**Background**

Welding shops, laboratories and plant maintenance crews move gas cylinders one at a time. The same cylinder is often wheeled across a yard and then hoisted to a platform, which today means moving it between two devices. We want a hand truck for a single gas cylinder, with ratchet strap restraints, that can also be lifted by a hoist with the cylinder aboard.

**Goals**

- Carry one upright cylinder, 178 to 228 mm in diameter, 1,150 to 1,350 mm tall and up to 68 kg full. The shoulder and valve take up to the top 200 mm.
- One person tips the full truck back with less than 300 N at a grip 950 to 1,250 mm above the ground.
- The restraints stay on the truck and are tightened with no more than 300 N by hand.
- When hoisted, the loaded truck leans back at least 3 degrees, so that the cylinder rests against the truck.

**Constraints**

- Hangs from one hoist hook, up to 25 mm thick and 50 mm deep.
- As a below-the-hook lifter: design factor of at least 3 on yield at rated load, and a proof test of every truck at 1.25 times the rated cylinder load.
- At most 600 mm long, 550 mm wide and 1,900 mm high; at most 36 kg empty.
- Hard floors, hoses and door sills, with occasional rain. Tyres must not go flat.
- 500 a year, at a middle price: cost matters, but after safety.
- Made by a small steel fabricator. There is no budget for press dies, and final assembly uses hand tools.

## Design

Positions are given as x, forward from the centre line of the uprights, and as height above the ground.

**What the loads are**

- The cylinder weighs 68 × 9.81 = 667 N. With the truck at 32.9 kg, the hook carries 100.9 × 9.81 = 990 N. In the proof test it carries (85 + 32.9) × 9.81 = about 1,160 N.
- The largest cylinder rests with its back at x = 108, so its axis is at x = 222. I estimate the empty truck's centre of mass at x = 20. Loaded, it is (68 × 222 + 32.9 × 20) / 100.9 = 156.

**Decisions**

1. **Lift from above the cylinder, not from the back frame.** A ring on top of the uprights is simplest. But the centre of mass would lie 156 mm in front of it and about 940 mm below, so the truck would hang 9 degrees forward, with the cylinder leaning on its straps. I add a second, sloping hoop that reaches to x = 258, and span the two hoops with a lifting bar.

2. **A notched bar and a loose bale.** A plain bar would let the bale slide under load. Seven notches at 30 mm pitch, from x = 39 to 219, hold it by their flanks. One notch changes the lean by about 1.8 degrees. The rear notches suit the empty truck and the front one the full truck. A bar that ended with a notch at x = 149 would let the heaviest cylinder hang 0.4 degrees forward on its straps, and a 178 mm, 30 kg one lean back only about 2.5 degrees. From x = 219, the heaviest hangs with its centre of mass 219 - 156 = 63 mm behind the notch and about 970 mm below, which is 3.7 degrees back. If it is short, with its own centre of mass only 480 mm above the ground, the drop is 1,105 mm and the lean 3.3 degrees. It stays above 3 degrees as long as the truck's own centre of mass lies behind x = 35. The light one leans back just over 6. With the line slack, the bale drops clear of the teeth and is moved by hand, so no pin or spring is needed. The bale is a bought 5/8 in forged link rated at 1,900 kg. Its crown is 32 mm wide inside, and 69 mm remains above the bar for the hook.

3. **Bar in 6 mm S355.** In the front notch, the front foot carries 990 × 219 / 258 = 840 N. Its 16.5 mm wide hook sees 65 MPa in bending and 8 MPa in tension. Curvature raises the inner edge to about 97 MPa, a factor of 3.7. S235 would give only 2.4. In the middle notch, the 27 mm of bar above it carries 990 × 258 / 4 = 64 N·m, which is 88 MPa and a factor of 4.0. The feet pass under the tubes, so the welds there only locate them.

4. **Hoops of 25.4 × 3 mm S355 tube.** With the truck leaning back, the line of lift passes about 190 mm in front of the uprights at the foot of the gussets, so the two carry 990 × 190 = 188 N·m there. That is 188,000 / (2 × 1,061 mm³) = 89 MPa, or 91 MPa with direct tension, a factor of 3.9. S235 would give only 2.6. Each sloping leg carries 420 N, 202 mm out from its gusset: 85,000 / 1,061 = 80 MPa, a factor of 4.4. Both hoops use one bend radius, 65 mm, which is gentle enough for the stronger steel, and one set of bending tools. Two 6 mm gussets join the sloping legs to the uprights.

5. **A folded floor between the uprights.** One 5 mm blank forms the floor, both sides and the axle ears. It leaves 244 mm clear for a 228 mm cylinder. The sides lie against the uprights and are also welded through a slot on each line of contact.

6. **Axle behind the uprights, at x = -95.** Tipping back takes 990 × (156 + 95) / 974 = 255 N at the grip. An axle at x = 0 would need only about 167 N. But with the wheels moved forward too, the empty truck's centre of mass would lie only some 45 mm in front of it, and 323 × 45 / 974 = 15 N at the grip would tip it over backwards. At x = -150 the pull would be about 306 N, over the limit.

7. **A through rod, not welded stubs.** A 15.875 mm C45 rod lies greased in a welded tube, the axle channel, and can be replaced. Each wheel puts 495 N on it, 34.6 mm beyond the channel: 17,000 / 393 mm³ = 43 MPa. The channel is 322 mm long, which keeps the wheels over 10 mm clear of the uprights and the truck 475 mm wide.

8. **Two cradles, each of two plates.** They sit at 321 and 855 mm, so the upper strap stays below the shoulder of the shortest cylinder. A single plate would leave the buckle's bolts cantilevered; two plates hold them at both ends. The plates are 3 mm thick and 60.3 mm apart, so the buckle's 60 mm sleeves still slide in after coating.

9. **Bought ratchet straps, hooked to a stainless receiver.** The strap's end is sewn in a loop round half of the spindle and leaves no loose tail. I estimate that a 228 mm cylinder uses 744 of its 914 mm. With 300 N on the ratchet grip, I estimate 1,300 N at the hook, up to 74 degrees off the receiver's plane. The 6 mm arms beside its window then see 123 MPa against a yield of 205. The receiver stays bare because the hook would chip powder.

10. **A flat folded handle.** A 32 × 5 mm strip is centred at 1,101 mm and reaches back to x = -226, just past the wheels. Forked ends spread its welds over 154 mm of each upright.

**Making 500 a year without dies**

- Hoops: sawn and bent on a CNC bender. This asks for one radius of at least 2.5 diameters, and the open ends vent the tube.
- Support and handle: laser cut and folded, with an inside radius of one thickness and reliefs at the ends of the support's bends.
- Gussets, bar, cradle plates, ribs and receivers: laser cut and tumbled. Tabs have 0.5 mm of play in their slots, so the cradles locate themselves for welding.
- Axle channel: sawn from drawn tube with a 16.2 mm bore, plugged for coating.
- Axle rod: sawn, faced, chamfered, cross drilled in a jig and painted.
- Frame: MIG welded in a fixture and powder coated, with the receivers masked.
- Bought: bale, 254 × 63.5 mm hard rubber wheels, ratchet straps, 1/4-20 × 3 in bolts, thin lock nuts, washers and cotter pins.

**Order of assembly**

1. Weld the axle channel through the support's ears.
2. Tab a rib and a receiver between each pair of cradle plates and weld.
3. Weld the cradles, support and handle to the main hoop.
4. Hook the bar's rear foot under the main hoop and weld it.
5. Pass the bale over the free front foot. Lay the forward hoop into that foot, which shuts the bale in. Add the gussets and weld.
6. Inspect the welds, mask, wire the bale clear of the bar, and coat.
7. Grease the rod and slide it in; fit washers, wheels and cotter pins.
8. Bolt on the ratchet straps, heads up.
9. Hang the truck with the proof load and inspect it.

**Check against the brief**

| Target | Verdict |
|---|---|
| Cylinder 178 to 228 mm | Met; 244 mm between the sides |
| Height 1,350 mm | Met; 1,491 mm from the floor plate to the bale at its lowest |
| Tip back below 300 N | Met by calculation, 255 N |
| Grip 950 to 1,250 mm | Met, 1,101 mm |
| Restraints stay on the truck | Met |
| Tightened with 300 N | To be tested |
| Lean back 3 degrees when hoisted | Met by calculation in the front notch only, 3.3 degrees or more. The next one gives the heaviest short cylinder (189 - 156) / 1,105 = 1.7 degrees, and nothing on the bar shows which to use yet; it needs a marking or a block |
| Hoist hook 25 × 50 mm | Met |
| Factor of 3 on yield | Met by calculation in the hoops and bar, lowest 3.7 at the bar's foot; the S235 gussets and support still have to be worked out, and welds to be proved. The strap receivers have only 1.7 at full hand tension, which stays on while hoisted. That is open; 9 mm arms would give 3.7. Outside the lifting path, at a 300 N pull, the handle's grip has about 1.5 and the uprights about 2.7 |
| Proof test at 1.25 times | To be tested on every truck |
| 600 × 550 × 1,900 mm | Met, 538 × 475 × 1,693 mm |
| 36 kg empty | Met, 32.9 kg calculated |
| Tyres cannot go flat | Met, hard rubber |
| Hoses, door sills, occasional rain | Not shown; the full truck has to be pulled over the buyer's highest sill, and the unsealed bearings tried wet or exchanged for sealed ones |
| Middle price | Not costed |

**What I accept**

- A 228 mm cylinder stands 24 mm over the toe. Its axis stays 90 mm inside the edge.
- The wheel bearings are unsealed. Washers shed splash, but a truck kept outdoors will wear them sooner.
- The support is too large to tumble, so its edges are brushed by hand.
- Each buckle is lined up by its two bolts alone.

design.py (build123d, millimetres) builds the pieces and their assembly, and ends with product, the parts list, where each made piece names the folder of its shop programs. Its other words: bodies: what moves as one, the first standing still; joins: how the copies of a body hold; joints: a tree, each at 0 in the pose drawn; after: joints that move first; holds_by: the pair that keeps a setting, or hand, or load; flexible: thin and springy; stops: copies that meet at the end of a range; followers: pushed along until they touch; rolls: how it runs on the floor; springs: their two ends; order: each copy with the way it comes from, and how far; show: about six seconds of the product at work; set: formed after fitting; along: threaded on before the wire is fixed; slings: cloth or cord fast to two bodies; carries: the load of its use; yearly: how many are made in a year; spec: the ratings, loads, sizes and flows of such a product; turn: leaves its place by turning.

FILE: design.py
"""Hand truck for one gas cylinder, with a lifting bale and two ratchet straps. The toe points to +x."""
from math import acos, asin, cos, degrees, pi, radians, sin, sqrt, tan

from build123d import *


SHEET, PLATE, LIFT_PLATE = 3, 5, 6  # cradles; support and handle; gussets and bar
FIT = 0.5  # of a tab or tube in its laser-cut seat, before welding
PLAY = 0.2  # inside the bought units
BRAKE_R = 5

# Cylinder support
CLEAR_W = 244
TOE_X, HEEL_X, FLOOR_CORNER_R = 312, 3, 4
FOLD_FROM, FOLD_TO, RELIEF = 8, 302, 3
SIDE_KNEE_X, SIDE_NOSE_Z, SIDE_HEEL_X = 118, 20, -20
AXLE_EAR_R = 42
WELD_SLOT_Z, WELD_SLOT_L, WELD_SLOT_W = 94, 108, 6
SUPPORT_Y = CLEAR_W / 2 + PLATE
FOLD_Z = BRAKE_R + PLATE
FLOOR_Y = SUPPORT_Y - FOLD_Z

# Hoops of 1 in tube
TUBE_D, HOOP_R = 25.4, 65
TUBE_WALL = 3
TUBE_R = TUBE_D / 2
LEG_Y = SUPPORT_Y + TUBE_R
HOOP_Z = 1546
FORWARD_X, FORWARD_LEAN, FORWARD_LEG = 258, 36, 373
GUSSET_TOP, GUSSET_H, GUSSET_TIP, GUSSET_R = 1299, 160, 1.5, 12

# Bale and its adjustment bar
BAR_TOP, BAR_W, BAR_CORNER_R = 62, 247, 5  # heights count from the hoops' top centre line
NOTCHES, NOTCH_PITCH, NOTCH_W, NOTCH_TOP, TOOTH_TIP = 7, 30, 19, 35, 16
FOOT_WRAP = 160
BALE_D, BALE_CROWN_R, BALE_BELLY_R, BALE_CENTRES = 16, 24, 40, 48  # 5/8 in weldless pear link, 96 x 64 x 32 inside
BALE_TAPER = degrees(asin((BALE_BELLY_R - BALE_CROWN_R) / BALE_CENTRES))
BALE_SIDE = BALE_CENTRES * cos(radians(BALE_TAPER))
BALE_Z = HOOP_Z + NOTCH_TOP - BALE_D / 2 + BALE_BELLY_R

# Operator handle
HANDLE_Z, HANDLE_X, HANDLE_H = 1101, -226, 32
FORK_X, FORK_ANGLE = -114, 31
HANDLE_Y, PRONG_X = LEG_Y + PLATE / 2, -TUBE_R  # the prongs stand square on the backs of the uprights

# Cradles
CRADLE_Z, CRADLE_GAP = (321, 855), 60.3  # the ratchet's sleeves slide in after coating
SEAT_X, SEAT_R, SEAT_ANGLE = 108, 125, 41  # takes a cylinder of 228 mm
HORN_R, HORN_ANGLE = 18, 167
COPE_FRONT, COPE_BACK, BACK_X = (15, 136), (-11, 130), -6
BOLT_X, BOLT_Y, BOLT_HOLE, BOLT_EAR_R, EAR_BLEND = -15, 22.2, 7, 9.5, 8
BOLT_Z = CRADLE_GAP / 2 + SHEET
RIB_APEX, RIB_ANGLE = 23, 42  # lengths along a rib count from the apex of the V
TAB_AT, TAB_L, TAB_H = (24, 80), 28, 2.5
FLARE_FROM, FLARE_TO, RECEIVER_END, RECEIVER_H, RECEIVER_R = 137, 155, 205, 120, 10
WINDOW_AT, WINDOW_W, WINDOW_H, WINDOW_R = 173, 25, 70, 3
RECEIVER_T = 6

# Running gear: 10 x 2 1/2 in wheels with 16 mm hubs on a 5/8 in rod
WHEEL_R, WHEEL_W, HUB_BORE, HUB_D = 127, 63.5, 16, 34
TREAD_W, SHOULDER_R, SIDE_RING_R, GROOVES, GROOVE_PITCH, GROOVE = 46, 102, 95, 3, 11, 2.5
RIM_R, WELL_R, BOSS_R, DISC_RIBS, FLANGE_D, FLANGE_T = 83, 63, 45, 8, 40, 6.75
BEAD_R, BEAD_W = 71, 36  # the tyre's bead lies between the rim's flanges
AXLE_X, AXLE_D, AXLE_L, AXLE_CHAMFER = -95, 15.875, 475, 1
CHANNEL_L = 322
CHANNEL_WALL = 4.6  # drawn tube 1 x 0.180 in, a slip fit on the greased rod
WASHER_D, WASHER_BORE, WASHER_T = 38, 17.5, 2  # flat washer 5/8 x 1 1/2 in
END_PLAY = 0.4  # at each face of each washer
COTTER_D, COTTER_L, COTTER_HOLE = 3.2, 38, 3.6
HUB_TO_WASHER = WHEEL_W / 2 + END_PLAY + WASHER_T / 2
WHEEL_Y = CHANNEL_L / 2 + END_PLAY + WASHER_T / 2 + HUB_TO_WASHER
COTTER_Y = WHEEL_Y + HUB_TO_WASHER + WASHER_T / 2 + END_PLAY + COTTER_D / 2

# Hex bolt 1/4-20 x 3 in, loaded in shear, and its thin lock nut, which leaves three threads clear
BOLT_D, BOLT_PITCH, BOLT_L, BOLT_AF, BOLT_HEAD, NUT_H = 6.35, 1.27, 76.2, 11.1, 4, 5.2

# Ratchet buckle for 2 in webbing. Its own x runs from the spindle to the grip, its y away from the cradle.
SPINDLE_X, SPINDLE_Y = -44, -42
SPINDLE_D, SPINDLE_L = 16, 80
SPINDLE_GAP, SPINDLE_EDGE = 3.5, 1.5  # the slot for the webbing
STRIP, BASE_W, SLEEVE_D, SLEEVE_L = 2.5, 57.5, 12, 60
THROAT_W = BASE_W - 2 * STRIP
WHEEL_LEVEL = BASE_W / 2 + PLAY
CHEEK_LEVEL = WHEEL_LEVEL + STRIP + PLAY
TEETH, TIP_R, ROOT_R = 12, 18.5, 13.5
PAWL_NOSE, PAWL_FROM, PAWL_TO, PAWL_ANGLE, PAWL_LIFT = 15.4, 22, 37, -30, 5
HEAD_R, CAM_R, SWING = 19, 23.5, 180
LAND_R, OPEN_R, HORN_X, HORN_W = 21.5, 19.5, -25, 6  # the base's rim, on which the release lever rides
LATCH_ANGLE, RAMP_ANGLE, STROKE, LEVER_PULL = 6, 40, 130, 6.5
GRIP_X, GRIP_D, GRIP_L, CRANK_FROM, CRANK_TO = 96, 9.5, 81, 60, 76
STAY_X, STAY_Y, STAY_D = 50, -6.5, 5
SPRING_D, SPRING_WIRE, SPRING_L, PEG_D, PEG_L = 5, 0.6, 17, 3, 6  # fitted length; 22 when free
ANCHORS = [(y - SPINDLE_Y, SPINDLE_X - BOLT_X) for y in (-BOLT_Y, BOLT_Y)]

# Strap, 2 x 36 in from the spindle to its flat hook.
# Led outside the upright and round a 228 mm cylinder, it keeps two and a half turns on the spindle.
WEB_W, WEB_T, STRAP_L = 51, 1.5, 914
STRAP_ANGLE, STRAP_RUN = 22, 157
STRAP_SEWN = 96  # box stitched behind the hook
FOLDS, FOLD_L, FOLD_START, FOLD_GAP = 7, 83, 27, 2
HOOK_T, HOOK_H, HOOK_L, HOOK_CORNER_R = 2.5, 66, 31, 3
HOOK_R, HOOK_CURL, HOOK_LIP = 7.5, 140, 12  # the flared lip lets it swing on the receiver's bar into line with the strap
HOOK_BAR, HOOK_SLOT_W, HOOK_SLOT_H = 12, 7, 53


def polar(radius, angle):
    return Vector(radius * cos(radians(angle)), radius * sin(radians(angle)))


def corners(sketch, *points):
    """The sketch's vertices that lie nearest to the points."""
    return [sketch.vertices().sort_by_distance(Vector(p))[0] for p in points]


def hoop(leg):
    """An inverted U of tube, with the middle of its top at the origin."""
    with BuildPart() as tube:
        with BuildLine(Plane.YZ) as path:
            FilletPolyline((-LEG_Y, -leg), (-LEG_Y, 0), (LEG_Y, 0), (LEG_Y, -leg), radius=HOOP_R)
        with BuildSketch(Plane(origin=(0, -LEG_Y, -leg))):
            Circle(TUBE_R)
            Circle(TUBE_R - TUBE_WALL, mode=Mode.SUBTRACT)
        sweep(path=path.line)
    return tube.part


def make_main_hoop():
    return hoop(HOOP_Z)


def make_forward_hoop():
    return hoop(FORWARD_LEG)


def make_gusset():
    """A right triangle on the upright, notched for the forward hoop's leg."""
    top, foot = Vector(GUSSET_TIP, 0), Vector(GUSSET_TIP, -GUSSET_H)
    nose = top + polar(GUSSET_H * sin(radians(FORWARD_LEAN)), -FORWARD_LEAN)
    with BuildPart() as gusset:
        with BuildSketch() as outline:
            Polygon((0, 0), (0, -GUSSET_H), foot, nose, top, align=None)
            fillet(corners(outline, nose), GUSSET_R)
            with Locations(Location((FORWARD_X - TUBE_R, HOOP_Z - GUSSET_TOP), -FORWARD_LEAN)):
                Rectangle(TUBE_D + FIT, 2 * FORWARD_LEG, mode=Mode.SUBTRACT)
        extrude(amount=LIFT_PLATE / 2, both=True)
    return gusset.part


def make_adjustment_bar():
    """A notched arch whose feet hook under both hoops."""
    hoop_centre = Vector(FORWARD_X / 2, 0)
    arch = (NOTCHES - 1) * NOTCH_PITCH / 2 + NOTCH_W / 2
    seat, foot = TUBE_R + FIT / 2, FORWARD_X / 2 - arch
    tooth = NOTCH_PITCH - NOTCH_W
    with BuildPart() as bar:
        with BuildSketch() as outline:
            with BuildLine():
                under = CenterArc(hoop_centre, foot, 180, FOOT_WRAP)
                inside = CenterArc(hoop_centre, seat, 180, FOOT_WRAP)
                TangentArc(under @ 1, inside @ 1, tangent=under % 1)
                Polyline(inside @ 0, (BAR_W / 2, BAR_TOP), (0, BAR_TOP), (0, TOOTH_TIP + tooth / 2),
                         (arch, TOOTH_TIP + tooth / 2), under @ 0)
            make_face()
            fillet(corners(outline, (BAR_W / 2, BAR_TOP)), BAR_CORNER_R)
            mirror(about=Plane.YZ)
            with Locations((0, NOTCH_TOP / 2)), GridLocations(NOTCH_PITCH, 0, NOTCHES, 1):
                SlotOverall(NOTCH_TOP, NOTCH_W, rotation=90, mode=Mode.SUBTRACT)
            with Locations((0, TOOTH_TIP + tooth / 2)), GridLocations(NOTCH_PITCH, 0, NOTCHES - 1, 1):
                Circle(tooth / 2)
        extrude(amount=LIFT_PLATE / 2, both=True)
    return bar.part


def make_bale():
    """A forged pear link, closed and without a seam."""
    heading = polar(1, 90 + BALE_TAPER)
    start = polar(BALE_BELLY_R, BALE_TAPER)
    with BuildPart() as bale:
        with BuildLine() as path:
            first = PolarLine(start, BALE_SIDE, direction=heading)
            crown = JernArc(first @ 1, heading, BALE_CROWN_R, 180 - 2 * BALE_TAPER)
            side = PolarLine(crown @ 1, BALE_SIDE, direction=crown % 1)
            JernArc(side @ 1, side % 1, BALE_BELLY_R, 180 + 2 * BALE_TAPER)
        with BuildSketch(Plane(origin=start, x_dir=(0, 0, 1), z_dir=heading)):
            Circle(BALE_D / 2)
        sweep(path=path.line)
    return bale.part


def handle_arm():
    """One forked arm of the operator handle, from its bend to the upright."""
    rise = (PRONG_X - FORK_X) * tan(radians(FORK_ANGLE)) + HANDLE_H / 2
    prong = HANDLE_H / cos(radians(FORK_ANGLE))
    crotch = (PRONG_X - (rise - prong) / tan(radians(FORK_ANGLE)), 0)
    with BuildSketch() as arm:
        Polygon((HANDLE_X + FOLD_Z, 0), crotch, (PRONG_X, rise - prong), (PRONG_X, rise),
                (FORK_X, HANDLE_H / 2), (HANDLE_X + FOLD_Z, HANDLE_H / 2), align=None)
        mirror(about=Plane.XZ)
        fillet(corners(arm, crotch), PLATE / 2)
    return arm.sketch


def make_operator_handle():
    with BuildPart() as handle:
        with BuildSketch() as plan:
            with Locations((HANDLE_X + 2 * FOLD_Z, 0)):
                RectangleRounded(4 * FOLD_Z, 2 * HANDLE_Y, FOLD_Z)
                offset(amount=-PLATE, mode=Mode.SUBTRACT)
            split(bisect_by=Plane.YZ.offset(HANDLE_X + FOLD_Z), keep=Keep.BOTTOM)
        extrude(amount=HANDLE_H / 2, both=True)
        with BuildSketch(Plane.XZ.offset(HANDLE_Y - PLATE), Plane.XZ.offset(-HANDLE_Y)):
            add(handle_arm())
        extrude(amount=PLATE)
    return handle.part


def support_side():
    """One side of the support above its bend: sloping nose, axle ear and weld slot."""
    axle, heel = Vector(AXLE_X, WHEEL_R), Vector(SIDE_HEEL_X, FOLD_Z + RELIEF)
    span = heel - axle
    touch = axle + span.normalized().rotate(Axis.Z, degrees(asin(AXLE_EAR_R / span.length)) - 90) * AXLE_EAR_R
    top = WHEEL_R + AXLE_EAR_R
    with BuildSketch() as side:
        with BuildLine():
            Polyline(touch, heel, (FOLD_FROM, heel.Y), (FOLD_FROM, FOLD_Z), (FOLD_TO, FOLD_Z),
                     (FOLD_TO, SIDE_NOSE_Z), (SIDE_KNEE_X, top), (AXLE_X, top))
            TangentArc((AXLE_X, top), touch, tangent=(-1, 0))
        make_face()
        fillet(corners(side, heel, (FOLD_TO, SIDE_NOSE_Z), (SIDE_KNEE_X, top)), PLATE)
        with Locations(axle - (0, FIT / 2)):  # the ear lies on the channel
            Circle(TUBE_R + FIT / 2, mode=Mode.SUBTRACT)
        with Locations((0, WELD_SLOT_Z)):
            SlotOverall(WELD_SLOT_L, WELD_SLOT_W, rotation=90, mode=Mode.SUBTRACT)
    return side.sketch


def support_floor():
    """The floor between the bends; its ends stand out past them."""
    with BuildSketch() as floor:
        with Locations(((HEEL_X + TOE_X) / 2, 0)):
            RectangleRounded(TOE_X - HEEL_X, 2 * (FLOOR_Y - RELIEF), FLOOR_CORNER_R)
        with Locations(((FOLD_FROM + FOLD_TO) / 2, 0)):
            Rectangle(FOLD_TO - FOLD_FROM, 2 * FLOOR_Y)
    return floor.sketch


def make_cylinder_support():
    with BuildPart() as support:
        with BuildSketch(Plane.YZ.offset(FOLD_FROM)):
            RectangleRounded(2 * SUPPORT_Y, 4 * FOLD_Z, FOLD_Z, align=(Align.CENTER, Align.MIN))
            offset(amount=-PLATE, mode=Mode.SUBTRACT)
            split(bisect_by=Plane.XZ.offset(-FOLD_Z))
        extrude(amount=FOLD_TO - FOLD_FROM)
        extrude(support_floor(), amount=PLATE)
        with BuildSketch(Plane.XZ.offset(CLEAR_W / 2), Plane.XZ.offset(-SUPPORT_Y)):
            add(support_side())
        extrude(amount=PLATE)
    return support.part


def make_cradle_plate():
    with BuildPart() as plate:
        with BuildSketch() as outline:
            with BuildLine():
                seat = JernArc((SEAT_X, 0), (0, 1), SEAT_R, -SEAT_ANGLE)
                horn = JernArc(seat @ 1, seat % 1, HORN_R, HORN_ANGLE)
                TangentArc(horn @ 1, COPE_FRONT, tangent=horn % 1)
                Polyline(COPE_FRONT, (0, COPE_FRONT[1]), (0, COPE_BACK[1]), COPE_BACK, (BACK_X, 2 * BOLT_Y),
                         (BACK_X, BOLT_Y + BOLT_EAR_R), (BOLT_X, BOLT_Y + BOLT_EAR_R))
                ear = CenterArc((BOLT_X, BOLT_Y), BOLT_EAR_R, 90, 180)
                Polyline(ear @ 1, (BACK_X, BOLT_Y - BOLT_EAR_R), (BACK_X, 0), seat @ 0)
            make_face()
            fillet(corners(outline, (BACK_X, BOLT_Y + BOLT_EAR_R), (BACK_X, BOLT_Y - BOLT_EAR_R)), EAR_BLEND)
            with Locations((0, LEG_Y + FIT / 2)):  # the jig draws the upright into the bottom of the cope
                Circle(TUBE_R + FIT / 2, mode=Mode.SUBTRACT)
            with Locations((BOLT_X, BOLT_Y)):
                Circle(BOLT_HOLE / 2, mode=Mode.SUBTRACT)
            mirror(about=Plane.XZ)
            rib_line, receiver_line = (Location((RIB_APEX, 0), angle) for angle in (-RIB_ANGLE, RIB_ANGLE))
            for line, thickness in ((rib_line, SHEET), (receiver_line, RECEIVER_T)):
                with Locations(line), Locations([(s, 0) for s in TAB_AT]):
                    Rectangle(TAB_L + FIT, thickness + FIT, mode=Mode.SUBTRACT)
            with Locations(receiver_line), Locations((FLARE_FROM + HORN_R, 0)):  # slit for the receiver's head
                Rectangle(2 * HORN_R + FIT, RECEIVER_T + FIT, mode=Mode.SUBTRACT)
        extrude(amount=SHEET)
    return plate.part


def rib_outline():
    with BuildSketch() as rib:
        with Locations((sum(TAB_AT) / 2, 0)):
            Rectangle(TAB_AT[1] - TAB_AT[0] + TAB_L, CRADLE_GAP)
        with Locations([(s, 0) for s in TAB_AT]):
            Rectangle(TAB_L, CRADLE_GAP + 2 * TAB_H)
    return rib.sketch


def make_cradle_rib():
    with BuildPart() as rib:
        extrude(rib_outline(), amount=SHEET / 2, both=True)
    return rib.part


def make_hook_receiver():
    """The cradle's second rib, run out to a head with a window for the hook."""
    neck, head = CRADLE_GAP / 2, RECEIVER_H / 2
    with BuildPart() as receiver:
        with BuildSketch() as outline:
            Polygon((TAB_AT[1], 0), (RECEIVER_END, 0), (RECEIVER_END, head), (FLARE_TO, head),
                    (FLARE_FROM, neck + SHEET), (FLARE_FROM, neck), (TAB_AT[1], neck), align=None)
            fillet(corners(outline, (RECEIVER_END, head), (FLARE_TO, head)), RECEIVER_R)
            mirror(about=Plane.XZ)
            add(rib_outline())
            with Locations((WINDOW_AT, 0)):
                RectangleRounded(WINDOW_W, WINDOW_H, WINDOW_R, mode=Mode.SUBTRACT)
        extrude(amount=RECEIVER_T / 2, both=True)
    return receiver.part


def make_axle_channel():
    with BuildPart() as channel:
        Cylinder(TUBE_R, CHANNEL_L)
        Hole(TUBE_R - CHANNEL_WALL)
    return channel.part


def make_axle_rod():
    with BuildPart() as rod:
        Cylinder(AXLE_D / 2, AXLE_L)
        chamfer(rod.edges().filter_by(GeomType.CIRCLE), AXLE_CHAMFER)
        with Locations(Plane.YZ), Locations((0, COTTER_Y), (0, -COTTER_Y)):
            Hole(COTTER_HOLE / 2)
    return rod.part


def make_tyre():
    side = WHEEL_W / 2
    with BuildPart() as tyre:
        with BuildSketch(Plane.XZ) as section:
            Polygon((BEAD_R, 0), (WHEEL_R, 0), (WHEEL_R, TREAD_W / 2), (SHOULDER_R, side), (RIM_R + GROOVE, side),
                    (RIM_R, side - GROOVE), (RIM_R, BEAD_W / 2), (BEAD_R, BEAD_W / 2), align=None)
            fillet(corners(section, (WHEEL_R, TREAD_W / 2), (SHOULDER_R, side)), 4)
            with Locations((SIDE_RING_R, side)):
                Circle(GROOVE / 2, mode=Mode.SUBTRACT)
            mirror(about=Plane.XZ)
            with Locations((WHEEL_R, 0)), GridLocations(0, GROOVE_PITCH, 1, GROOVES):
                Rectangle(2 * GROOVE, GROOVE, mode=Mode.SUBTRACT)
        revolve()
    return tyre.part


def make_wheel_disc():
    """Two dished pressings back to back, each with a rim flange, a boss, and a well ribbed on floor and wall."""
    rim, well, boss, skin = WHEEL_W / 2 - GROOVE, 12, WHEEL_W / 2 - FLANGE_T, 1.5
    with BuildPart() as disc:
        with BuildSketch(Plane.XZ) as section:
            bends = [(WELL_R + 3, rim - 2), (WELL_R - 2, well), (BOSS_R + 1, well), (BOSS_R - 3, boss)]
            Polygon((HUB_D / 2, 0), (BEAD_R, 0), (BEAD_R, BEAD_W / 2), (RIM_R, BEAD_W / 2), (RIM_R, rim), *bends,
                    (HUB_D / 2, boss), align=None)
            fillet(corners(section, *bends), 4)
            mirror(about=Plane.XZ)
            offset(amount=-skin, mode=Mode.SUBTRACT)  # hollow
        revolve()
        with Locations((0, 0, well), (0, 0, -well)), PolarLocations((WELL_R + BOSS_R) / 2, DISC_RIBS, 10):
            Cylinder(skin, WELL_R - BOSS_R - 1, rotation=(0, 90, 0))
        for side in (-1, 1):
            with PolarLocations(WELL_R + 0.5, DISC_RIBS, 10), Locations((0, 0, side * (well + rim) / 2)):
                Cylinder(1.3 * skin, rim - well - 3, rotation=(0, side * 10, 0))
    return disc.part


def make_wheel_hub():
    with BuildPart() as hub:  # the hub tube and its two flanged ball bearings as one
        Cylinder(HUB_D / 2, WHEEL_W)
        with Locations((0, 0, (WHEEL_W - FLANGE_T) / 2), (0, 0, (FLANGE_T - WHEEL_W) / 2)):
            Cylinder(FLANGE_D / 2, FLANGE_T)
        Hole(HUB_BORE / 2)
    return hub.part


def make_axle_washer():
    with BuildPart() as washer:
        Cylinder(WASHER_D / 2, WASHER_T)
        Hole(WASHER_BORE / 2)
    return washer.part


def make_cotter_pin():
    """1/8 x 1 1/2 in, with its prongs bent back round the rod. It lies along x, centred on the rod."""
    wire = COTTER_D / 2
    wrap = AXLE_D / 2 + PLAY + wire / 2
    with BuildPart() as pin:
        Cylinder(wire, 2 * wrap + wire, rotation=(0, 90, 0))
        with BuildSketch():  # eye and prongs are half-round wire, drawn flat
            with Locations((-wrap - COTTER_D + wire / 2, 0)):
                Circle(COTTER_D)
                Circle(wire, mode=Mode.SUBTRACT)
            prong = degrees((COTTER_L - 2 * wrap) / wrap)
            with BuildLine(mode=Mode.PRIVATE) as prongs:
                CenterArc((0, 0), wrap, -prong, 2 * prong)
            SlotArc(prongs.edge(), wire)
        extrude(amount=0.8 * wire, both=True)
    return pin.part


def make_hex_bolt():
    with BuildPart() as bolt:
        with BuildSketch():
            RegularPolygon(BOLT_AF / 2, 6, major_radius=False)
        extrude(amount=BOLT_HEAD)
        Cone(BOLT_AF / 2 + BOLT_HEAD, BOLT_AF / 2, BOLT_HEAD, align=(Align.CENTER, Align.CENTER, Align.MIN), mode=Mode.INTERSECT)
        Cylinder(BOLT_D / 2, BOLT_L, align=(Align.CENTER, Align.CENTER, Align.MAX))
    return bolt.part


def make_lock_nut():
    with BuildPart() as nut:
        with BuildSketch():
            RegularPolygon(BOLT_AF / 2, 6, major_radius=False)
        extrude(amount=-0.7 * NUT_H)
        Cylinder(BOLT_AF / 2 - PLAY, NUT_H, align=(Align.CENTER, Align.CENTER, Align.MAX))
        Hole(BOLT_D / 2)
    return nut.part


PAWL_PLANE = Plane.XZ.rotated((0, 0, PAWL_ANGLE))
PAWL_SEAT = PAWL_TO + SPRING_L
LEVER_SEAT = STAY_X - STAY_D / 2 - SPRING_L
LEVER_SPRING = Pos(LEVER_SEAT, STAY_Y) * Rot(0, 90, 0)
PAWL_SPRING = Rot(0, 0, PAWL_ANGLE) * Pos(PAWL_TO, -STRIP / 2) * Rot(0, 90, 0)

def make_ratchet_base():
    """A channel on two bolt sleeves, slotted for the holding pawl. Its rim latches the handle shut, ends the pumping
    stroke at a shoulder, and carries the pulled lever over a land into a notch that holds it open, clear of the teeth."""
    (far, line), eye = ANCHORS[1], 8
    back, edge = line - eye, STAY_Y - STAY_D / 2
    with BuildPart() as base:
        with BuildSketch(Plane.XY.offset(BASE_W / 2 - STRIP)):
            Circle(LAND_R)
            Polygon((0, 0), polar(ROOT_R, RAMP_ANGLE), polar(LAND_R, LATCH_ANGLE),
                    *[polar(2 * LAND_R, a) for a in (LATCH_ANGLE, STROKE / 2, STROKE)], align=None, mode=Mode.SUBTRACT)
            with Locations((0, edge)):  # shut
                Rectangle(2 * LAND_R, PLAY - edge, align=Align.MIN, mode=Mode.SUBTRACT)
            with Locations((HORN_X, 0)):  # open, and the horn that ends the swing
                Rectangle(-HORN_X - OPEN_R, STRIP + PLAY, align=Align.MIN, mode=Mode.SUBTRACT)
                Rectangle(-HORN_X, HORN_W, align=(Align.MIN, Align.MAX))
            Polygon((-ROOT_R, 0), (-ROOT_R / 2, back), (far, back), (far, line + eye), (STAY_X + STAY_D, edge), (ROOT_R, edge), align=None)
            Circle(ROOT_R)
            with Locations((far, line)):
                Circle(eye)
            Circle(SPINDLE_D / 2 + PLAY, mode=Mode.SUBTRACT)
        extrude(amount=STRIP)
        with BuildSketch(PAWL_PLANE.offset(-PLAY)):
            with Locations((PAWL_NOSE - PLAY, 0)):
                Rectangle(PAWL_TO + PAWL_LIFT - PAWL_NOSE + PLAY, BASE_W, align=(Align.MIN, Align.CENTER))
        extrude(amount=STRIP + 2 * PLAY, mode=Mode.SUBTRACT)
        mirror(about=Plane.XY)
        with Locations((-ROOT_R / 2, back)):
            Box(PAWL_TO + ROOT_R / 2, STRIP, BASE_W, align=(Align.MIN, Align.MIN, Align.CENTER))
            Box(PAWL_SEAT, STRIP, 14, align=(Align.MIN, Align.MIN, Align.CENTER))
        with Locations(Plane.XZ.offset(-back - STRIP)), Locations((PAWL_NOSE, 0)):
            Cylinder(2.5, 2 * STRIP, mode=Mode.SUBTRACT)
        with Locations(PAWL_PLANE), Locations((PAWL_SEAT, 0, -3)):  # spring seat
            Box(STRIP, 14, 13, align=(Align.MIN, Align.CENTER, Align.MIN))
        with Locations(PAWL_SPRING * Pos(0, 0, SPRING_L - PEG_L / 4)):
            Cylinder(PEG_D / 2, PEG_L)
        with Locations(ANCHORS):
            Cylinder(SLEEVE_D / 2, SLEEVE_L)
            Hole(BOLT_HOLE / 2)
    return base.part


def make_ratchet_spindle():
    """Two half-rounds, keyed in two toothed wheels and pinned at the ends."""
    with BuildPart() as spindle:
        with BuildSketch() as halves:
            Circle(SPINDLE_D / 2)
            Rectangle(2 * SPINDLE_D, SPINDLE_GAP, mode=Mode.SUBTRACT)
            fillet(halves.vertices().filter_by(lambda v: abs(v.Y) < SPINDLE_GAP), SPINDLE_EDGE)
        extrude(amount=SPINDLE_L / 2)
        with BuildSketch(Plane.XY.offset(WHEEL_LEVEL)):
            Polygon(*[polar(r, 360 / TEETH * k + 1) for k in range(TEETH) for r in (ROOT_R, TIP_R)], align=None)
        extrude(amount=STRIP)
        with Locations((0, 0, CHEEK_LEVEL + STRIP + PLAY + 1.25)):
            Cylinder(1.25, SPINDLE_D + 12, rotation=(90, 60, 0))
        mirror(about=Plane.XY)
    return spindle.part


def make_ratchet_handle():
    """Two cranked cheeks with release cams, riveted to a grip and a stay."""
    outer, wide = CHEEK_LEVEL + STRIP, GRIP_L / 2
    cam, arm = PAWL_ANGLE - SWING, 7
    with BuildPart() as handle:
        with BuildSketch():
            Circle(HEAD_R)
            Polygon((0, -arm), (PAWL_TO, -arm), (STAY_X, STAY_Y - STAY_D), (GRIP_X, -arm), (GRIP_X, arm), (PAWL_TO, arm + 2),
                    (0, HEAD_R), align=None)
            Polygon((0, 0), polar(HEAD_R, cam - 28), polar(CAM_R, cam - 10), polar(CAM_R, cam + 4), polar(HEAD_R, cam + 32), align=None)
            with Locations((GRIP_X, 0)):
                Circle(arm)
            Circle(SPINDLE_D / 2 + PLAY, mode=Mode.SUBTRACT)
            with Locations(((TIP_R + PAWL_TO + LEVER_PULL) / 2, -STRIP / 2)):
                Rectangle(PAWL_TO + LEVER_PULL - TIP_R + PLAY, STRIP + 2 * PLAY, mode=Mode.SUBTRACT)
        extrude(amount=wide)
        with BuildSketch(Plane.XZ):
            crank = [(-GRIP_X, outer), (CRANK_FROM, outer), (CRANK_TO, wide), (2 * GRIP_X, wide)]
            Polygon(*[(x, z - STRIP) for x, z in crank], *crank[::-1], align=None)
        extrude(amount=GRIP_X, both=True, mode=Mode.INTERSECT)
        for x, y, d, z in ((GRIP_X, 0, GRIP_D, wide), (STAY_X, STAY_Y, STAY_D, outer)):
            with Locations((x, y)):
                Cylinder(d / 2, 2 * z - STRIP)
            with Locations((x, y, z)):
                Cylinder(STAY_D / 2 + 0.5, 1.6)
        mirror(about=Plane.XY)
        with Locations(LEVER_SPRING * Pos(0, 0, SPRING_L - PEG_L / 4)):
            Cylinder(PEG_D / 2, PEG_L)
    return handle.part


def pawl(tab_from):
    """A slide with two noses for the teeth and two tabs that reach the handle's cheeks."""
    with BuildSketch() as slide:
        with Locations((PAWL_NOSE, 0)):
            Rectangle(PAWL_TO - PAWL_NOSE, 2 * (CHEEK_LEVEL - PLAY), align=(Align.MIN, Align.CENTER))
        with Locations((tab_from, 0)):
            Rectangle(PAWL_TO - tab_from, 2 * (CHEEK_LEVEL + STRIP + 1), align=(Align.MIN, Align.CENTER))
        with Locations((PAWL_NOSE, 0)):
            RectangleRounded(2 * (PAWL_FROM - PAWL_NOSE), THROAT_W, 1.5, mode=Mode.SUBTRACT)
    return slide.sketch


def make_release_lever():
    """The drive pawl, with a finger bar and a lanced seat for its spring."""
    width = 2 * (CHEEK_LEVEL - PLAY)
    with BuildPart() as lever:
        with BuildSketch(Plane.XZ):
            add(pawl(TIP_R))
            with Locations((PAWL_TO, 0)):
                Rectangle(STAY_X + STRIP - PAWL_TO, width, align=(Align.MIN, Align.CENTER))
                Rectangle(STAY_X - PAWL_TO, THROAT_W, align=(Align.MIN, Align.CENTER), mode=Mode.SUBTRACT)
            with Locations((LEVER_SEAT, 0)):
                SlotOverall(14, 3, rotation=90, mode=Mode.SUBTRACT)
        extrude(amount=STRIP)
        with Locations((STAY_X, 0)):
            Box(STRIP, 9, width, align=(Align.MIN, Align.MIN, Align.CENTER))
        with Locations((LEVER_SEAT, -STRIP)):
            Box(STRIP, 7, 8, align=(Align.MAX, Align.MAX, Align.CENTER))
        with Locations([(PAWL_FROM + 3, PLAY, z * (width / 2 - 3)) for z in (-1, 1)]):
            Sphere(2.2, arc_size1=0, rotation=(-90, 0, 0))
        with Locations(LEVER_SPRING * Pos(0, 0, PEG_L / 4)):
            Cylinder(PEG_D / 2, PEG_L)
    return lever.part


def make_holding_pawl():
    with BuildPart() as slide:
        with BuildSketch(PAWL_PLANE):
            add(pawl(HEAD_R + PLAY))
        extrude(amount=STRIP)
        with Locations(PAWL_SPRING * Pos(0, 0, PEG_L / 4)):
            Cylinder(PEG_D / 2, PEG_L)
    return slide.part


def make_pawl_spring():
    with BuildPart() as spring:
        with BuildSketch():
            Circle(SPRING_D / 2)
            Circle(SPRING_D / 2 - SPRING_WIRE, mode=Mode.SUBTRACT)
        extrude(amount=SPRING_L)
    return spring.part


# The strap's centre line from the roll on the spindle, through its folded slack, to the hook: a length, or (radius, angle)
LOOP_R = 1.5 * WEB_T
FREE_RUN = [FOLD_START, (LOOP_R, 90), 2 * LOOP_R * (FOLDS - 2), (LOOP_R, -90), FOLD_GAP + FOLD_L]
for fold in range(1, FOLDS):
    FREE_RUN += [(LOOP_R, 180 * (-1) ** fold), FOLD_L]
FREE_RUN += [STRAP_RUN - FOLD_START - 2 * LOOP_R - FOLD_GAP - FOLD_L]
JOG_R = 4 * LOOP_R  # behind the hook the loop closes onto the strap
JOG = degrees(acos(1 - (2 * LOOP_R - WEB_T + PLAY) / (2 * JOG_R)))
SEWN_LOOP = [(LOOP_R, 180), HOOK_BAR + 2, (JOG_R, JOG), (JOG_R, -JOG), STRAP_SEWN]
WOUND_L = STRAP_L - sum(step[0] * radians(abs(step[1])) if isinstance(step, tuple) else step for step in FREE_RUN)
ROLL_R = sqrt((SPINDLE_D / 2 + PLAY) ** 2 + WOUND_L * WEB_T / pi)
STRAP_Y = ROLL_R - WEB_T


def make_strap():
    """Webbing whose ends are sewn in loops: one through the spindle's slot, one round the hook's bar."""
    with BuildPart() as strap:
        with BuildSketch():
            at, heading = (0, STRAP_Y), (1, 0)
            for run in (FREE_RUN, SEWN_LOOP):
                with BuildLine():
                    for step in run:
                        line = JernArc(at, heading, *step) if isinstance(step, tuple) else PolarLine(at, step, direction=heading)
                        at, heading = line @ 1, line % 1
                trace(line_width=WEB_T)
            Circle(ROLL_R)  # the loop and the turns on it as one roll
            Circle(SPINDLE_D / 2 + PLAY, mode=Mode.SUBTRACT)
            Rectangle(ROLL_R + SPINDLE_D / 2, WEB_T, rotation=STRAP_ANGLE)
        extrude(amount=WEB_W / 2, both=True)
    return strap.part


def make_strap_hook():
    with BuildPart() as hook:
        with BuildSketch() as eye:
            Rectangle(HOOK_L, HOOK_H, align=(Align.MIN, Align.CENTER))
            fillet(eye.vertices().group_by(Axis.X)[0], HOOK_CORNER_R)
            with Locations((HOOK_BAR + HOOK_SLOT_W / 2, 0)):
                RectangleRounded(HOOK_SLOT_W, HOOK_SLOT_H, 1.5, mode=Mode.SUBTRACT)
        extrude(amount=HOOK_T)
        revolve(hook.faces().sort_by(Axis.X)[-1], Axis((HOOK_L, 0, HOOK_T + HOOK_R), (0, -1, 0)), HOOK_CURL)
        extrude(hook.faces().filter_by(GeomType.PLANE).sort_by(Axis.Z)[-1], amount=HOOK_LIP)
        fillet(hook.edges().filter_by(lambda edge: abs(edge.length - HOOK_T) < 0.01).group_by(Axis.Z)[-1], HOOK_CORNER_R)
    return hook.part


AXLE = Pos(AXLE_X, 0, WHEEL_R) * Rot(90, 0, 0)
UPRIGHT = Rot(90, 0, 0)
RATCHETS = [Pos(SPINDLE_X, SPINDLE_Y, z) * Rot(0, 0, 90) for z in CRADLE_Z]
STRAP = Rot(0, 0, 180 - STRAP_ANGLE)
HOOK = STRAP * Pos(STRAP_RUN - HOOK_BAR, STRAP_Y + LOOP_R + HOOK_T / 2) * Rot(90, 0, 0)

if __name__ == "__main__":
    gusset, plate, rib, receiver = make_gusset(), make_cradle_plate(), make_cradle_rib(), make_hook_receiver()
    tyre, disc, hub, cotter = make_tyre(), make_wheel_disc(), make_wheel_hub(), make_cotter_pin()
    base, spindle, handle, lever = make_ratchet_base(), make_ratchet_spindle(), make_ratchet_handle(), make_release_lever()
    holding_pawl, spring, strap, hook = make_holding_pawl(), make_pawl_spring(), make_strap(), make_strap_hook()
    bolt, nut, washer = make_hex_bolt(), make_lock_nut(), make_axle_washer()
    wheels = [AXLE * Pos(0, 0, y) for y in (WHEEL_Y, -WHEEL_Y)]
    assembly = Compound(children=[
        Pos(0, 0, HOOP_Z) * make_main_hoop(),  # Main hoop-1
        Pos(FORWARD_X, 0, HOOP_Z) * Rot(0, FORWARD_LEAN, 0) * make_forward_hoop(),  # Forward hoop-1
        *[Pos(TUBE_R, y, GUSSET_TOP) * UPRIGHT * gusset for y in (-LEG_Y, LEG_Y)],  # Gusset
        Pos(FORWARD_X / 2, 0, HOOP_Z) * UPRIGHT * make_adjustment_bar(),  # Adjustment bar-1
        Pos(FORWARD_X / 2, 0, BALE_Z) * Rot(0, 0, 90) * UPRIGHT * make_bale(),  # Bale-1
        Pos(0, 0, HANDLE_Z) * make_operator_handle(),  # Operator handle-1
        Pos(0, 0, 0) * make_cylinder_support(),  # Cylinder support-1
        *[Pos(0, 0, z + dz) * plate for z in CRADLE_Z for dz in (-BOLT_Z, CRADLE_GAP / 2)],  # Cradle plate
        *[Pos(RIB_APEX, 0, z) * Rot(0, 0, -RIB_ANGLE) * UPRIGHT * rib for z in CRADLE_Z],  # Cradle rib
        *[Pos(RIB_APEX, 0, z) * Rot(0, 0, RIB_ANGLE) * UPRIGHT * receiver for z in CRADLE_Z],  # Hook receiver
        AXLE * make_axle_channel(),  # Axle channel-1
        AXLE * make_axle_rod(),  # Axle rod-1
        *[at * tyre for at in wheels],  # Tyre
        *[at * disc for at in wheels],  # Wheel disc
        *[at * hub for at in wheels],  # Wheel hub
        *[at * Pos(0, 0, y) * washer for at in wheels for y in (HUB_TO_WASHER, -HUB_TO_WASHER)],  # Axle washer
        *[AXLE * Pos(0, 0, y) * cotter for y in (COTTER_Y, -COTTER_Y)],  # Cotter pin
        *[Pos(BOLT_X, y, z + BOLT_Z) * bolt for z in CRADLE_Z for y in (-BOLT_Y, BOLT_Y)],  # Hex bolt
        *[Pos(BOLT_X, y, z - BOLT_Z) * nut for z in CRADLE_Z for y in (-BOLT_Y, BOLT_Y)],  # Lock nut
        *[at * base for at in RATCHETS],  # Ratchet base
        *[at * spindle for at in RATCHETS],  # Ratchet spindle
        *[at * handle for at in RATCHETS],  # Ratchet handle
        *[at * lever for at in RATCHETS],  # Release lever
        *[at * holding_pawl for at in RATCHETS],  # Holding pawl
        *[at * seat * spring for at in RATCHETS for seat in (LEVER_SPRING, PAWL_SPRING)],  # Pawl spring
        *[at * STRAP * strap for at in RATCHETS],  # Strap
        *[at * HOOK * hook for at in RATCHETS],  # Strap hook
    ])

RATED = 667  # newtons: a full cylinder of 68 kg
HOISTED = 1160  # the cart with its test load of 85 kg
HOOK_PULL = 1300  # at the receiver, with 300 N on the ratchet's grip
HOOK_WAY, HOOK_AT = -32, 190  # the strap's heading round a 178 mm cylinder, and where its line crosses the receiver
LIFT_STEEL = "structural steel S355"
BLUE, STEEL, CARBON_STEEL, STAINLESS = "#1f6fd6 paint", "mild steel S235", "steel C45", "stainless steel 304"
WHEEL = "hand truck wheel 254 x 63.5, hard rubber tyre on a steel disc, ball bearings 16 bore, 135 kg"
BUCKLE = "ratchet strap 2 x 36 in: bolt-on buckle, polyester webbing, sewn-on flat hook, 500 kg"
SETS = list(enumerate(RATCHETS, 1))
FRONT_NOTCH_X = (FORWARD_X + (NOTCHES - 1) * NOTCH_PITCH) / 2
BALE_CROWN_Z = BALE_Z + BALE_CENTRES + BALE_CROWN_R
BALE_DROP = BALE_CROWN_Z - BALE_D / 2 - HOOP_Z - BAR_TOP - 0.4  # until its crown lies on the bar
UP, DOWN = [0, 0, 1], [0, 0, -1]


def point(at, *local):
    return list((at * Pos(*local)).position)


def put(*copies, way, travel):
    return {"put": list(copies), "from": way, "travel": travel}


product = {
    "name": "Gas cylinder hand truck with lifting bale and ratchet straps",
    "yearly": 500,
    "pieces": {
        **{name: {"folder": name.lower().replace(" ", "_"), "material": STEEL, "finish": BLUE} for name in (
            "Gusset", "Operator handle", "Cylinder support", "Cradle plate", "Cradle rib", "Axle channel")},
        **{name: {"folder": name.lower().replace(" ", "_"), "material": LIFT_STEEL, "finish": BLUE} for name in (
            "Main hoop", "Forward hoop", "Adjustment bar")},
        "Axle rod": {"folder": "axle_rod", "material": CARBON_STEEL, "finish": BLUE},
        "Hook receiver": {"folder": "hook_receiver", "material": STAINLESS, "finish": "stainless steel"},
        "Bale": {"bought": "drop-forged weldless pear link 5/8 in, proof loaded, 1900 kg", "material": CARBON_STEEL, "finish": BLUE},
        "Tyre": {"bought": WHEEL, "material": "rubber", "finish": "black rubber"},
        "Wheel disc": {"bought": WHEEL, "material": "steel DC01", "finish": "grey paint"},
        "Wheel hub": {"bought": WHEEL, "material": STEEL, "finish": "zinc steel"},
        **{name: {"bought": BUCKLE, "material": CARBON_STEEL, "finish": "zinc steel"} for name in (
            "Ratchet base", "Ratchet spindle", "Ratchet handle", "Release lever", "Holding pawl", "Strap hook")},
        "Strap": {"bought": BUCKLE, "material": "fabric", "finish": "#e0701e fabric", "flexible": True},
        "Pawl spring": {"bought": BUCKLE, "material": "spring steel", "finish": "zinc steel"},
        "Axle washer": {"bought": "flat washer 5/8 x 1 1/2 in", "material": STEEL, "finish": "zinc steel"},
        "Cotter pin": {"bought": "cotter pin 1/8 x 1 1/2 in", "material": STEEL, "finish": "zinc steel", "set": True},
        "Hex bolt": {"bought": "hex bolt 1/4-20 x 3 in", "material": STEEL, "finish": "zinc steel", "threads": [
            {"male": True, "d": BOLT_D, "pitch": BOLT_PITCH, "from": [0, 0, 19 - BOLT_L], "to": [0, 0, -BOLT_L]}]},
        "Lock nut": {"bought": "thin nylon-insert lock nut 1/4-20", "material": STEEL, "finish": "zinc steel", "threads": [
            {"male": False, "d": BOLT_D, "pitch": BOLT_PITCH, "from": [0, 0, 0], "to": [0, 0, -NUT_H]}]},
    },
    "bodies": {
        "axle": ["Axle rod-1", "Cotter pin-1", "Cotter pin-2", *[f"Axle washer-{n}" for n in (1, 2, 3, 4)]],
        "frame": ["Main hoop-1", "Forward hoop-1", "Gusset-1", "Gusset-2", "Adjustment bar-1", "Operator handle-1",
                  "Cylinder support-1", "Axle channel-1",
                  *[f"{piece}-{n}" for piece in ("Cradle plate", "Hex bolt", "Lock nut") for n in (1, 2, 3, 4)], "Pawl spring-2", "Pawl spring-4",
                  *[f"{piece}-{n}" for piece in ("Cradle rib", "Hook receiver", "Ratchet base", "Strap", "Strap hook") for n in (1, 2)]],
        "bale": ["Bale-1"],
        **{f"wheel {n}": [f"Tyre-{n}", f"Wheel disc-{n}", f"Wheel hub-{n}"] for n in (1, 2)},
        **{f"handle {n}": [f"Ratchet handle-{n}", f"Pawl spring-{2 * n - 1}"] for n, _ in SETS},
        **{f"{body} {n}": [f"{piece}-{n}"] for n, _ in SETS for body, piece in (
            ("spindle", "Ratchet spindle"), ("lever", "Release lever"), ("pawl", "Holding pawl"))},
    },
    "joins": [
        # MIG fillet welds, with 309L wire at the receivers; plug welds at the tabs and in the support's slots.
        *[[a, b, "weld"] for a, b in (
            ("Cylinder support-1", "Main hoop-1"), ("Axle channel-1", "Cylinder support-1"), ("Operator handle-1", "Main hoop-1"),
            ("Adjustment bar-1", "Main hoop-1"), ("Adjustment bar-1", "Forward hoop-1"))],
        *[[f"Gusset-{n}", tube, "weld"] for n in (1, 2) for tube in ("Main hoop-1", "Forward hoop-1")],
        *[[f"Cradle plate-{k}", other, "weld"] for n, _ in SETS for k in (2 * n - 1, 2 * n)
          for other in ("Main hoop-1", f"Cradle rib-{n}", f"Hook receiver-{n}")],
        # The strap comes sewn to itself round the hook's bar, and round one half of the spindle, on which it is wound.
        *[[f"Strap-{n}", f"Ratchet spindle-{n}", "tie"] for n, _ in SETS],
    ],
    "joints": [
        *[{"name": f"wheel {n}", "type": "hinge", "on": "axle", "moves": f"wheel {n}", "at": [AXLE_X, y, WHEEL_R], "axis": [0, 1, 0]}
          for n, y in ((1, -WHEEL_Y), (2, WHEEL_Y))],
        # The floor ends the tilt both ways: under the support, and under the operator handle when the cart is laid down.
        {"name": "tilt", "type": "hinge", "on": "axle", "moves": "frame", "at": [AXLE_X, 0, WHEEL_R], "axis": [0, -1, 0],
         "range": [0, 89], "holds_by": "hand"},
        # It is a loose link that drops and is slid along the bar to any notch
        {"name": "bale", "type": "turn-slide", "on": "frame", "moves": "bale", "at": [FORWARD_X / 2, 0, BALE_CROWN_Z], "axis": UP,
         "about": [0, 1, 0], "range": {"slide": [-BALE_DROP, 0], "turn": [-30, 30]}, "after": {"bale.slide": -36},
         "holds_by": "load"},
        *[joint for n, at in SETS for joint in (
            {"name": f"spindle {n}", "type": "hinge", "on": "frame", "moves": f"spindle {n}", "at": point(at), "axis": UP,
             "holds_by": [f"Holding pawl-{n}", f"Ratchet spindle-{n}"], "after": {f"lever {n}": LEVER_PULL}},
            {"name": f"handle {n}", "type": "hinge", "on": "frame", "moves": f"handle {n}", "at": point(at), "axis": UP,
             "range": [0, SWING], "after": {f"lever {n}": LEVER_PULL}, "holds_by": [f"Release lever-{n}", f"Ratchet base-{n}"]},
            {"name": f"lever {n}", "type": "slide", "on": f"handle {n}", "moves": f"lever {n}", "at": point(at, PAWL_TO, 0),
             "axis": [0, 1, 0], "range": [0, LEVER_PULL]},
            {"name": f"pawl {n}", "type": "slide", "on": "frame", "moves": f"pawl {n}", "at": point(at, *polar(PAWL_TO, PAWL_ANGLE)),
             "axis": list(polar(1, 90 + PAWL_ANGLE)), "range": [0, PAWL_LIFT]})],
    ],
    "stops": [*[{"joint": "bale.slide", "at": end, "between": ["Bale-1", "Adjustment bar-1"]} for end in (-BALE_DROP, 0)],
              *[{"joint": f"handle {n}", "at": SWING, "between": [f"Release lever-{n}", f"Ratchet base-{n}"]} for n, _ in SETS]],
    # The holding pawl rides on the teeth until the cams of the open handle lift it out.
    "followers": [{"joint": f"pawl {n}", "between": [f"Holding pawl-{n}", f"Ratchet spindle-{n}", f"Ratchet handle-{n}"], "toward": -1}
                  for n, _ in SETS],
    "springs": [entry for n, at in SETS for entry in (
        {"copy": f"Pawl spring-{2 * n - 1}", "from": [f"lever {n}", point(at * LEVER_SPRING)], "to": [f"handle {n}", point(at * LEVER_SPRING, 0, 0, SPRING_L)]},
        {"copy": f"Pawl spring-{2 * n}", "from": [f"pawl {n}", point(at * PAWL_SPRING)], "to": ["frame", point(at * PAWL_SPRING, 0, 0, SPRING_L)]})],
    "slings": [[f"Strap-{n}", f"spindle {n}", "frame"] for n, _ in SETS],
    "rolls": {"along": [1, 0, 0], "wheels": [["wheel 1", "Tyre-1"], ["wheel 2", "Tyre-2"]]},

    "order": [
        *[{"group": f"cradle {n}", "steps": [
            {"put": [f"Cradle plate-{2 * n - 1}"]},
            put(f"Cradle rib-{n}", f"Hook receiver-{n}", way=UP, travel=80),
            put(f"Cradle plate-{2 * n}", way=UP, travel=80)]} for n, _ in SETS],
        {"group": "support", "steps": [{"put": ["Cylinder support-1"]}, put("Axle channel-1", way=[0, -1, 0], travel=CHANNEL_L)]},
        {"put": ["Main hoop-1"]},
        put("@cradle 2", way=DOWN, travel=950),
        put("@cradle 1", way=DOWN, travel=420),
        put("@support", way=DOWN, travel=200),
        put("Operator handle-1", way=[-1, 0, 0], travel=60),
        put("Adjustment bar-1", way=[0.25, 0, -1], travel=100),
        # With the bar welded to the main hoop, the bale goes on over its free front foot, and the forward hoop shuts it in.
        {"put": ["Bale-1"], "path": [[0, 0, -67], [180, 0, 0]]},
        put("Forward hoop-1", way=[0.25, 0, 1], travel=100),
        *[put(f"Gusset-{n}", way=[0, side, 0], travel=30) for n, side in ((1, -1), (2, 1))],
        # The frame is now welded complete, and is powder coated, with the bale wired clear of its bar, before the rest goes on.
        put("Axle rod-1", way=[0, -1, 0], travel=AXLE_L),  # greased
        *[put(f"Axle washer-{n}", way=[0, side, 0], travel=100) for n, side in ((2, -1), (3, 1))],
        *[put(f"Tyre-{n}", f"Wheel disc-{n}", f"Wheel hub-{n}", way=[0, side, 0], travel=100) for n, side in ((1, -1), (2, 1))],
        *[put(f"Axle washer-{n}", way=[0, side, 0], travel=20) for n, side in ((1, -1), (4, 1))],
        put("Cotter pin-1", "Cotter pin-2", way=[-1, 0, 0], travel=COTTER_L),
        *[step for n, _ in SETS for step in (
            put(f"Ratchet base-{n}", f"Ratchet spindle-{n}", f"Ratchet handle-{n}", f"Release lever-{n}", f"Holding pawl-{n}",
                f"Pawl spring-{2 * n - 1}", f"Pawl spring-{2 * n}", f"Strap-{n}", f"Strap hook-{n}", way=[-1, 0, 0], travel=60),
            put(f"Hex bolt-{2 * n - 1}", f"Hex bolt-{2 * n}", way=UP, travel=90),
            put(f"Lock nut-{2 * n - 1}", f"Lock nut-{2 * n}", way=DOWN, travel=20))],
    ],
    "show": [
        *[{"move": {f"{joint} {n}": to for joint, to in move.items() for n, _ in SETS}, "seconds": seconds} for move, seconds in (
            ({"lever": LEVER_PULL}, 0.2), ({"handle": 60}, 0.4), ({"lever": 0}, 0.1), ({"handle": 120, "spindle": 60}, 0.7),
            ({"lever": LEVER_PULL}, 0.1), ({"handle": 0}, 0.6), ({"lever": 0}, 0.1))],
        {"move": {"tilt": 32}, "seconds": 1},
        {"move": {"roll": 400}, "seconds": 1.5},
        {"move": {"tilt": 0}, "seconds": 0.8},
        {"move": {"bale.slide": -26}, "seconds": 0.3},
        {"move": {"bale.turn": -15.5}, "seconds": 0.3},
        {"move": {"bale.slide": -4.5}, "seconds": 0.3},
    ],
    "carries": [{"on": ["Cylinder support-1"], "newtons": RATED}],
    "spec": {"size": [538, 475, 1695], "grams": 32900, "loads": [
        {"on": "Bale-1", "newtons": HOISTED, "way": UP},
        {"on": "Adjustment bar-1", "newtons": HOISTED, "way": UP, "at": [FRONT_NOTCH_X, 0, HOOP_Z + NOTCH_TOP]},
        {"on": "Operator handle-1", "newtons": 300, "way": [-1, 0, 0]},
        *[{"on": f"Hook receiver-{n}", "newtons": HOOK_PULL, "way": list(polar(1, HOOK_WAY)),
           "at": point(Pos(RIB_APEX, 0, z), *polar(HOOK_AT, RIB_ANGLE))} for n, z in enumerate(CRADLE_Z, 1)]]},
}
